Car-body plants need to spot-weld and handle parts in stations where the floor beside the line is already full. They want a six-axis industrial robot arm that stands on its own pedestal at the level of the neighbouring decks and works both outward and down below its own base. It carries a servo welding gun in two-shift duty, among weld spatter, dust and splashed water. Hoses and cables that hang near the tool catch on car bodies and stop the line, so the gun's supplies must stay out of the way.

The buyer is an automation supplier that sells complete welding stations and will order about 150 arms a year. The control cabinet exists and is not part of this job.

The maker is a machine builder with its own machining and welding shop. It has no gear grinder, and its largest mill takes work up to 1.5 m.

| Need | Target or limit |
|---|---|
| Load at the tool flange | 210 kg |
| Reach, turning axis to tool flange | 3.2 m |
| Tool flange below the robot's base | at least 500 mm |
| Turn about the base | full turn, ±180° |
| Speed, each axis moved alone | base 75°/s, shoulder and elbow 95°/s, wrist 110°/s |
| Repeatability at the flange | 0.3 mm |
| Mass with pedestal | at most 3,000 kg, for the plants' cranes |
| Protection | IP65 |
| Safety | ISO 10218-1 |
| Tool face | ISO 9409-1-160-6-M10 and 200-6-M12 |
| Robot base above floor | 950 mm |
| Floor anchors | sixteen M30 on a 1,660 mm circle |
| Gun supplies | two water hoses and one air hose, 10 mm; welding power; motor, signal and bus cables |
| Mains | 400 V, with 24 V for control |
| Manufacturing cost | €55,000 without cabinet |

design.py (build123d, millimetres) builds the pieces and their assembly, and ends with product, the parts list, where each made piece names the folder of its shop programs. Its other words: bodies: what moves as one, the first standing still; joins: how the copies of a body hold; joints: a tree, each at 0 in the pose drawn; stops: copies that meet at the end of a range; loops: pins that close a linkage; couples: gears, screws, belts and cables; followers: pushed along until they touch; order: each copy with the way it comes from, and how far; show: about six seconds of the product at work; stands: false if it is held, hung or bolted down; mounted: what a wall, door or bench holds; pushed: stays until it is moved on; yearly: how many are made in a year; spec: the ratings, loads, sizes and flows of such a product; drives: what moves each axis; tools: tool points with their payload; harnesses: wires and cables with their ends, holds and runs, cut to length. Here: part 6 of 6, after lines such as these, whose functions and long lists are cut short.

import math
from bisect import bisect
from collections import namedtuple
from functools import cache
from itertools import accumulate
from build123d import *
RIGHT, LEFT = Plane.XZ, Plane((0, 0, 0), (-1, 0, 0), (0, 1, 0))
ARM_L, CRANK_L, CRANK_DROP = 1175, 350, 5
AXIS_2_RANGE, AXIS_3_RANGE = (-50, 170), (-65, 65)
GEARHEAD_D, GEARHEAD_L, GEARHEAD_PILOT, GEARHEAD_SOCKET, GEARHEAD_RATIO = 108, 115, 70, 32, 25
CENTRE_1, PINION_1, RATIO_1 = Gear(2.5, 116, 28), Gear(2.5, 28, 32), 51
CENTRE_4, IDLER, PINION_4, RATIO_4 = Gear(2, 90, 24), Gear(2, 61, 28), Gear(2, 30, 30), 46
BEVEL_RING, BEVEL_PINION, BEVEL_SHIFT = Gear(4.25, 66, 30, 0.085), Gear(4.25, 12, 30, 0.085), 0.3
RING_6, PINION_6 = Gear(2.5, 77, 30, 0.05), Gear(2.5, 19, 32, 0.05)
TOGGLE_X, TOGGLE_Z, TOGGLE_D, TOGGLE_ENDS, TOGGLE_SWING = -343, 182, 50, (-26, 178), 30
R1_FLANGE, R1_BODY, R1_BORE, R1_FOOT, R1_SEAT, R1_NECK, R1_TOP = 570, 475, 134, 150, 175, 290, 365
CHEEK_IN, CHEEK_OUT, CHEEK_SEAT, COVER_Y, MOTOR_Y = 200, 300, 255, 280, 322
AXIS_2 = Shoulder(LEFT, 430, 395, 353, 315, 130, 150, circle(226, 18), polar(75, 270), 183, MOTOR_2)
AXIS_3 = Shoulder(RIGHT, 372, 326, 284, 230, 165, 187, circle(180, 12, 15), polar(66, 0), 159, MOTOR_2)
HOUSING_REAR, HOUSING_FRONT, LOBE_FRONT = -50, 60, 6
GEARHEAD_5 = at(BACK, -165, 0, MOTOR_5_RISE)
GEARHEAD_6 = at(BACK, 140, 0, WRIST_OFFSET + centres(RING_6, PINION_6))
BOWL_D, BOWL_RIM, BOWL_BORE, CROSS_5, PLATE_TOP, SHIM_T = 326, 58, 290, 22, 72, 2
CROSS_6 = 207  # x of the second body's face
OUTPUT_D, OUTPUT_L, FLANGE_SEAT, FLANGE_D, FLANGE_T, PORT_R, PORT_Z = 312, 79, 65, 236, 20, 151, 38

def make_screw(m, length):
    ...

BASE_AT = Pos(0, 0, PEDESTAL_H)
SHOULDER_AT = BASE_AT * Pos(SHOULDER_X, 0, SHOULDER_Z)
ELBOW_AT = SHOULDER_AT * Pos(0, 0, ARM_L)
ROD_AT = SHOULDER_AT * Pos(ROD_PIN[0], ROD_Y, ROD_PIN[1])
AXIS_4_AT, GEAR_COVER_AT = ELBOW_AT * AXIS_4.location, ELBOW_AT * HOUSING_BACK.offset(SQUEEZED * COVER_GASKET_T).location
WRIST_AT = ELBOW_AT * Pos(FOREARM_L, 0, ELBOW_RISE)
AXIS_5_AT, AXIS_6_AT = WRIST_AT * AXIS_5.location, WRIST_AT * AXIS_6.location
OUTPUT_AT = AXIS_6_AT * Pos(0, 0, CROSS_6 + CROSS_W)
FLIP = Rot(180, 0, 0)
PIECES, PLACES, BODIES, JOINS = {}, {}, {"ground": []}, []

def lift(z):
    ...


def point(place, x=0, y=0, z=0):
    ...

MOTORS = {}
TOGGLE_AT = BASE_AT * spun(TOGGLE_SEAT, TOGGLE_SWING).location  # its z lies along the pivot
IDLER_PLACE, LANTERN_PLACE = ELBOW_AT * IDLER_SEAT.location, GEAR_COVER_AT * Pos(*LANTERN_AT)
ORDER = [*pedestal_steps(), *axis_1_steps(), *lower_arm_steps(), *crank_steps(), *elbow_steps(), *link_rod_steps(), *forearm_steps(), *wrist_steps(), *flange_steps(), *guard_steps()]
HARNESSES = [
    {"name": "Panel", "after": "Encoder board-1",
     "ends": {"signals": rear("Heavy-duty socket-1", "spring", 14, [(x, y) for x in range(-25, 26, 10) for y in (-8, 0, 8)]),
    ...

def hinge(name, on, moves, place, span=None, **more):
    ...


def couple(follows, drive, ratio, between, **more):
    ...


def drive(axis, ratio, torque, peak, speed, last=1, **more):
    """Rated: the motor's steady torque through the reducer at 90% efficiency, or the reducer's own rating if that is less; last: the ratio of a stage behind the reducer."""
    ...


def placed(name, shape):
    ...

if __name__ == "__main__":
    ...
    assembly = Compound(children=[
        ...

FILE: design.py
        *placed("Screw M6x30", make_screw(6, 30)),  # Screw M6x30
        *placed("Screw M6x35", make_screw(6, 35)),  # Screw M6x35
        *placed("Screw M6x70", make_screw(6, 70)),  # Screw M6x70
        *placed("Screw M6x75", make_screw(6, 75)),  # Screw M6x75
        *placed("Screw M8x20", make_screw(8, 20)),  # Screw M8x20
        *placed("Screw M8x25", make_screw(8, 25)),  # Screw M8x25
        *placed("Screw M8x30", make_screw(8, 30)),  # Screw M8x30
        *placed("Screw M8x35", make_screw(8, 35)),  # Screw M8x35
        *placed("Screw M8x50", make_screw(8, 50)),  # Screw M8x50
        *placed("Screw M8x55", make_screw(8, 55)),  # Screw M8x55
        *placed("Screw M8x80", make_screw(8, 80)),  # Screw M8x80
        *placed("Screw M10x20", make_screw(10, 20)),  # Screw M10x20
        *placed("Screw M10x40", make_screw(10, 40)),  # Screw M10x40
        *placed("Screw M12x35", make_screw(12, 35)),  # Screw M12x35
        *placed("Screw M12x40", make_screw(12, 40)),  # Screw M12x40
        *placed("Screw M12x45", make_screw(12, 45)),  # Screw M12x45
        *placed("Screw M12x70", make_screw(12, 70)),  # Screw M12x70
        *placed("Screw M16x55", make_screw(16, 55)),  # Screw M16x55
        *placed("Screw M16x60", make_screw(16, 60)),  # Screw M16x60
        *placed("Screw M16x65", make_screw(16, 65)),  # Screw M16x65
        *placed("Screw M16x120", make_screw(16, 120)),  # Screw M16x120
        *placed("Screw M16x130", make_screw(16, 130)),  # Screw M16x130
        *placed("Screw M24x65", make_screw(24, 65)),  # Screw M24x65
    ])

ACROSS = LEFT.location
product = {
    "name": "Six-axis shelf robot, 210 kg, with hollow wrist, on its pedestal",
    "yearly": 150,
    "pieces": PIECES,
    "bodies": BODIES,
    "joins": JOINS,
    "joints": [
        hinge("axis 1", "ground", "column", BASE_AT * lift(R1_NECK), [-180, 180]),
        hinge("axis 2", "column", "lower arm", SHOULDER_AT * ACROSS * lift(CHEEK_IN), AXIS_2_RANGE, after={"axis 3": 45}),  # the controller ties the ends to axis 3: far back the rod nears the column, far down the wrist nears pedestal and floor
        hinge("axis 3", "lower arm", "elbow", ELBOW_AT * ACROSS, AXIS_3_RANGE),
        hinge("axis 4", "elbow", "forearm", AXIS_4_AT * lift(HOUSING_FRONT), [-200, 200]),
        hinge("axis 5", "forearm", "wrist", AXIS_5_AT * lift(CROSS_5), [-200, 200]),
        hinge("axis 6", "wrist", "flange", AXIS_6_AT * lift(CROSS_6), [-200, 200]),
        hinge("crank", "column", "crank", SHOULDER_AT * ACROSS * lift(-CHEEK_IN)),  # swings from -69 to 198, as the parallelogram leads it; it has no range of its own here
        hinge("rod", "crank", "link rod", ROD_AT * ACROSS),
        hinge("swinging stop", "ground", "swinging stop", TOGGLE_AT, [-2 * TOGGLE_SWING, 0]),  # its weight keeps it on either flank; the block throws it over, and it ends axis 1 at 182 either way
        hinge("centre gear 1", "column", "centre gear 1", BASE_AT * lift(R1_TOP)),
        hinge("centre gear 4", "elbow", "centre gear 4", AXIS_4_AT * FLIP),
        hinge("idler", "elbow", "idler", IDLER_PLACE),
        hinge("pinion 5", "forearm", "pinion 5", WRIST_AT * GEARHEAD_5.location),
        hinge("pinion 6", "wrist", "pinion 6", WRIST_AT * GEARHEAD_6.location),
        *[hinge(f"rotor {axis}", on, f"rotor {axis}", MOTORS[axis][1]) for axis, on in enumerate(("column", "column", "column", "elbow", "forearm", "wrist"), 1)],
    ],
    "loops": [{"between": ["link rod", "elbow"], "at": point(ROD_AT, z=ARM_L), "axis": [0, 1, 0]}],
    "stops": [{"joint": "swinging stop", "at": end, "between": ["Swinging stop-1", "Base-1"]} for end in (-2 * TOGGLE_SWING, 0)],
    "followers": [{"joint": "swinging stop", "between": ["Swinging stop-1", "Stop block-1"], "pushed": True}],
    "couples": [
        couple("centre gear 1", "axis 1", RATIO_1, ["Axis 1 reducer input-1", "Axis 1 reducer output-1"], unit=True),
        couple("rotor 1", "centre gear 1", -CENTRE_1.teeth / PINION_1.teeth, ["Axis 1 pinion-1", "Axis 1 centre gear-1"]),
        couple("rotor 2", "axis 2", AXIS_2.ratio, ["Axis 2 reducer input-1", "Axis 2 reducer output-1"], unit=True),
        couple("rotor 3", "crank", -AXIS_3.ratio, ["Axis 3 reducer input-1", "Axis 3 reducer output-1"], unit=True),
        couple("centre gear 4", "axis 4", -RATIO_4, ["Axis 4 reducer input-1", "Axis 4 reducer output-1"], unit=True),
        couple("idler", "centre gear 4", -CENTRE_4.teeth / IDLER.teeth, ["Idler-1", "Axis 4 centre gear-1"]),
        couple("rotor 4", "idler", -IDLER.teeth / PINION_4.teeth, ["Axis 4 pinion shaft-1", "Idler-1"]),
        couple("pinion 5", "axis 5", BEVEL_RING.teeth / BEVEL_PINION.teeth, ["Bevel pinion-1", "Bevel ring-1"]),
        couple("rotor 5", "pinion 5", GEARHEAD_RATIO, ["Gearhead input-2", "Gearhead output-2"], unit=True),
        couple("pinion 6", "axis 6", RING_6.teeth / PINION_6.teeth, ["Axis 6 pinion-1", "Axis 6 ring gear-1"]),
        couple("rotor 6", "pinion 6", GEARHEAD_RATIO, ["Gearhead input-1", "Gearhead output-1"], unit=True),
    ],
    "drives": [
        drive(1, RATIO_1 * CENTRE_1.teeth / PINION_1.teeth, 16, 8000, 85),
        drive(2, AXIS_2.ratio, 50, 17500, 110),  # stretched out under full load it holds 6.95 kN m, and lifts with 43 N m at the motor: rod and crank lead the forearm's moment past it, to drive 3
        drive(3, AXIS_3.ratio, 50, 12250, 110, **{"with": "axis 2"}),  # holds 4.6 kN m with the forearm level and 4.86 at most, and lifts with 34 N m at the motor
        drive(4, RATIO_4 * CENTRE_4.teeth / PINION_4.teeth, 11, 3000, 130),
        drive(5, GEARHEAD_RATIO, 7.9, 1900, 125, BEVEL_RING.teeth / BEVEL_PINION.teeth),
        drive(6, GEARHEAD_RATIO, 7.9, 1400, 190, RING_6.teeth / PINION_6.teeth),
    ],
    "tools": [{"on": "Tool flange-1", "at": point(OUTPUT_AT, z=FLANGE_SEAT + FLANGE_T), "payload_kg": 210}],
    "order": ORDER,
    "harnesses": HARNESSES,
    "show": [
        {"move": {"axis 1": -50, "axis 2": 80, "axis 3": -15, "axis 5": 60}, "seconds": 1.6},
        {"move": {"axis 4": 90, "axis 5": -45, "axis 6": 150}, "seconds": 1.2},
        {"move": {"axis 1": 20, "axis 2": -10, "axis 3": -10, "axis 4": 0, "axis 5": 0, "axis 6": 0}, "seconds": 1.4},
        {"move": {"axis 1": 70, "axis 2": 50, "axis 3": -35, "axis 4": -110, "axis 5": 110, "axis 6": -120}, "seconds": 1.3},
        {"move": {"axis 1": 0, "axis 2": 0, "axis 3": 0, "axis 4": 0, "axis 5": 0, "axis 6": 0}, "seconds": 1.3},
    ],
    "stands": False,
    "mounted": ["Floor flange-1"],
    "spec": {"grams": 1460000 + 1130000, "ip": 65, "mates": [["Tool flange-1", "PCD 160"], ["Tool flange-1", "PCD 200"]]},
}
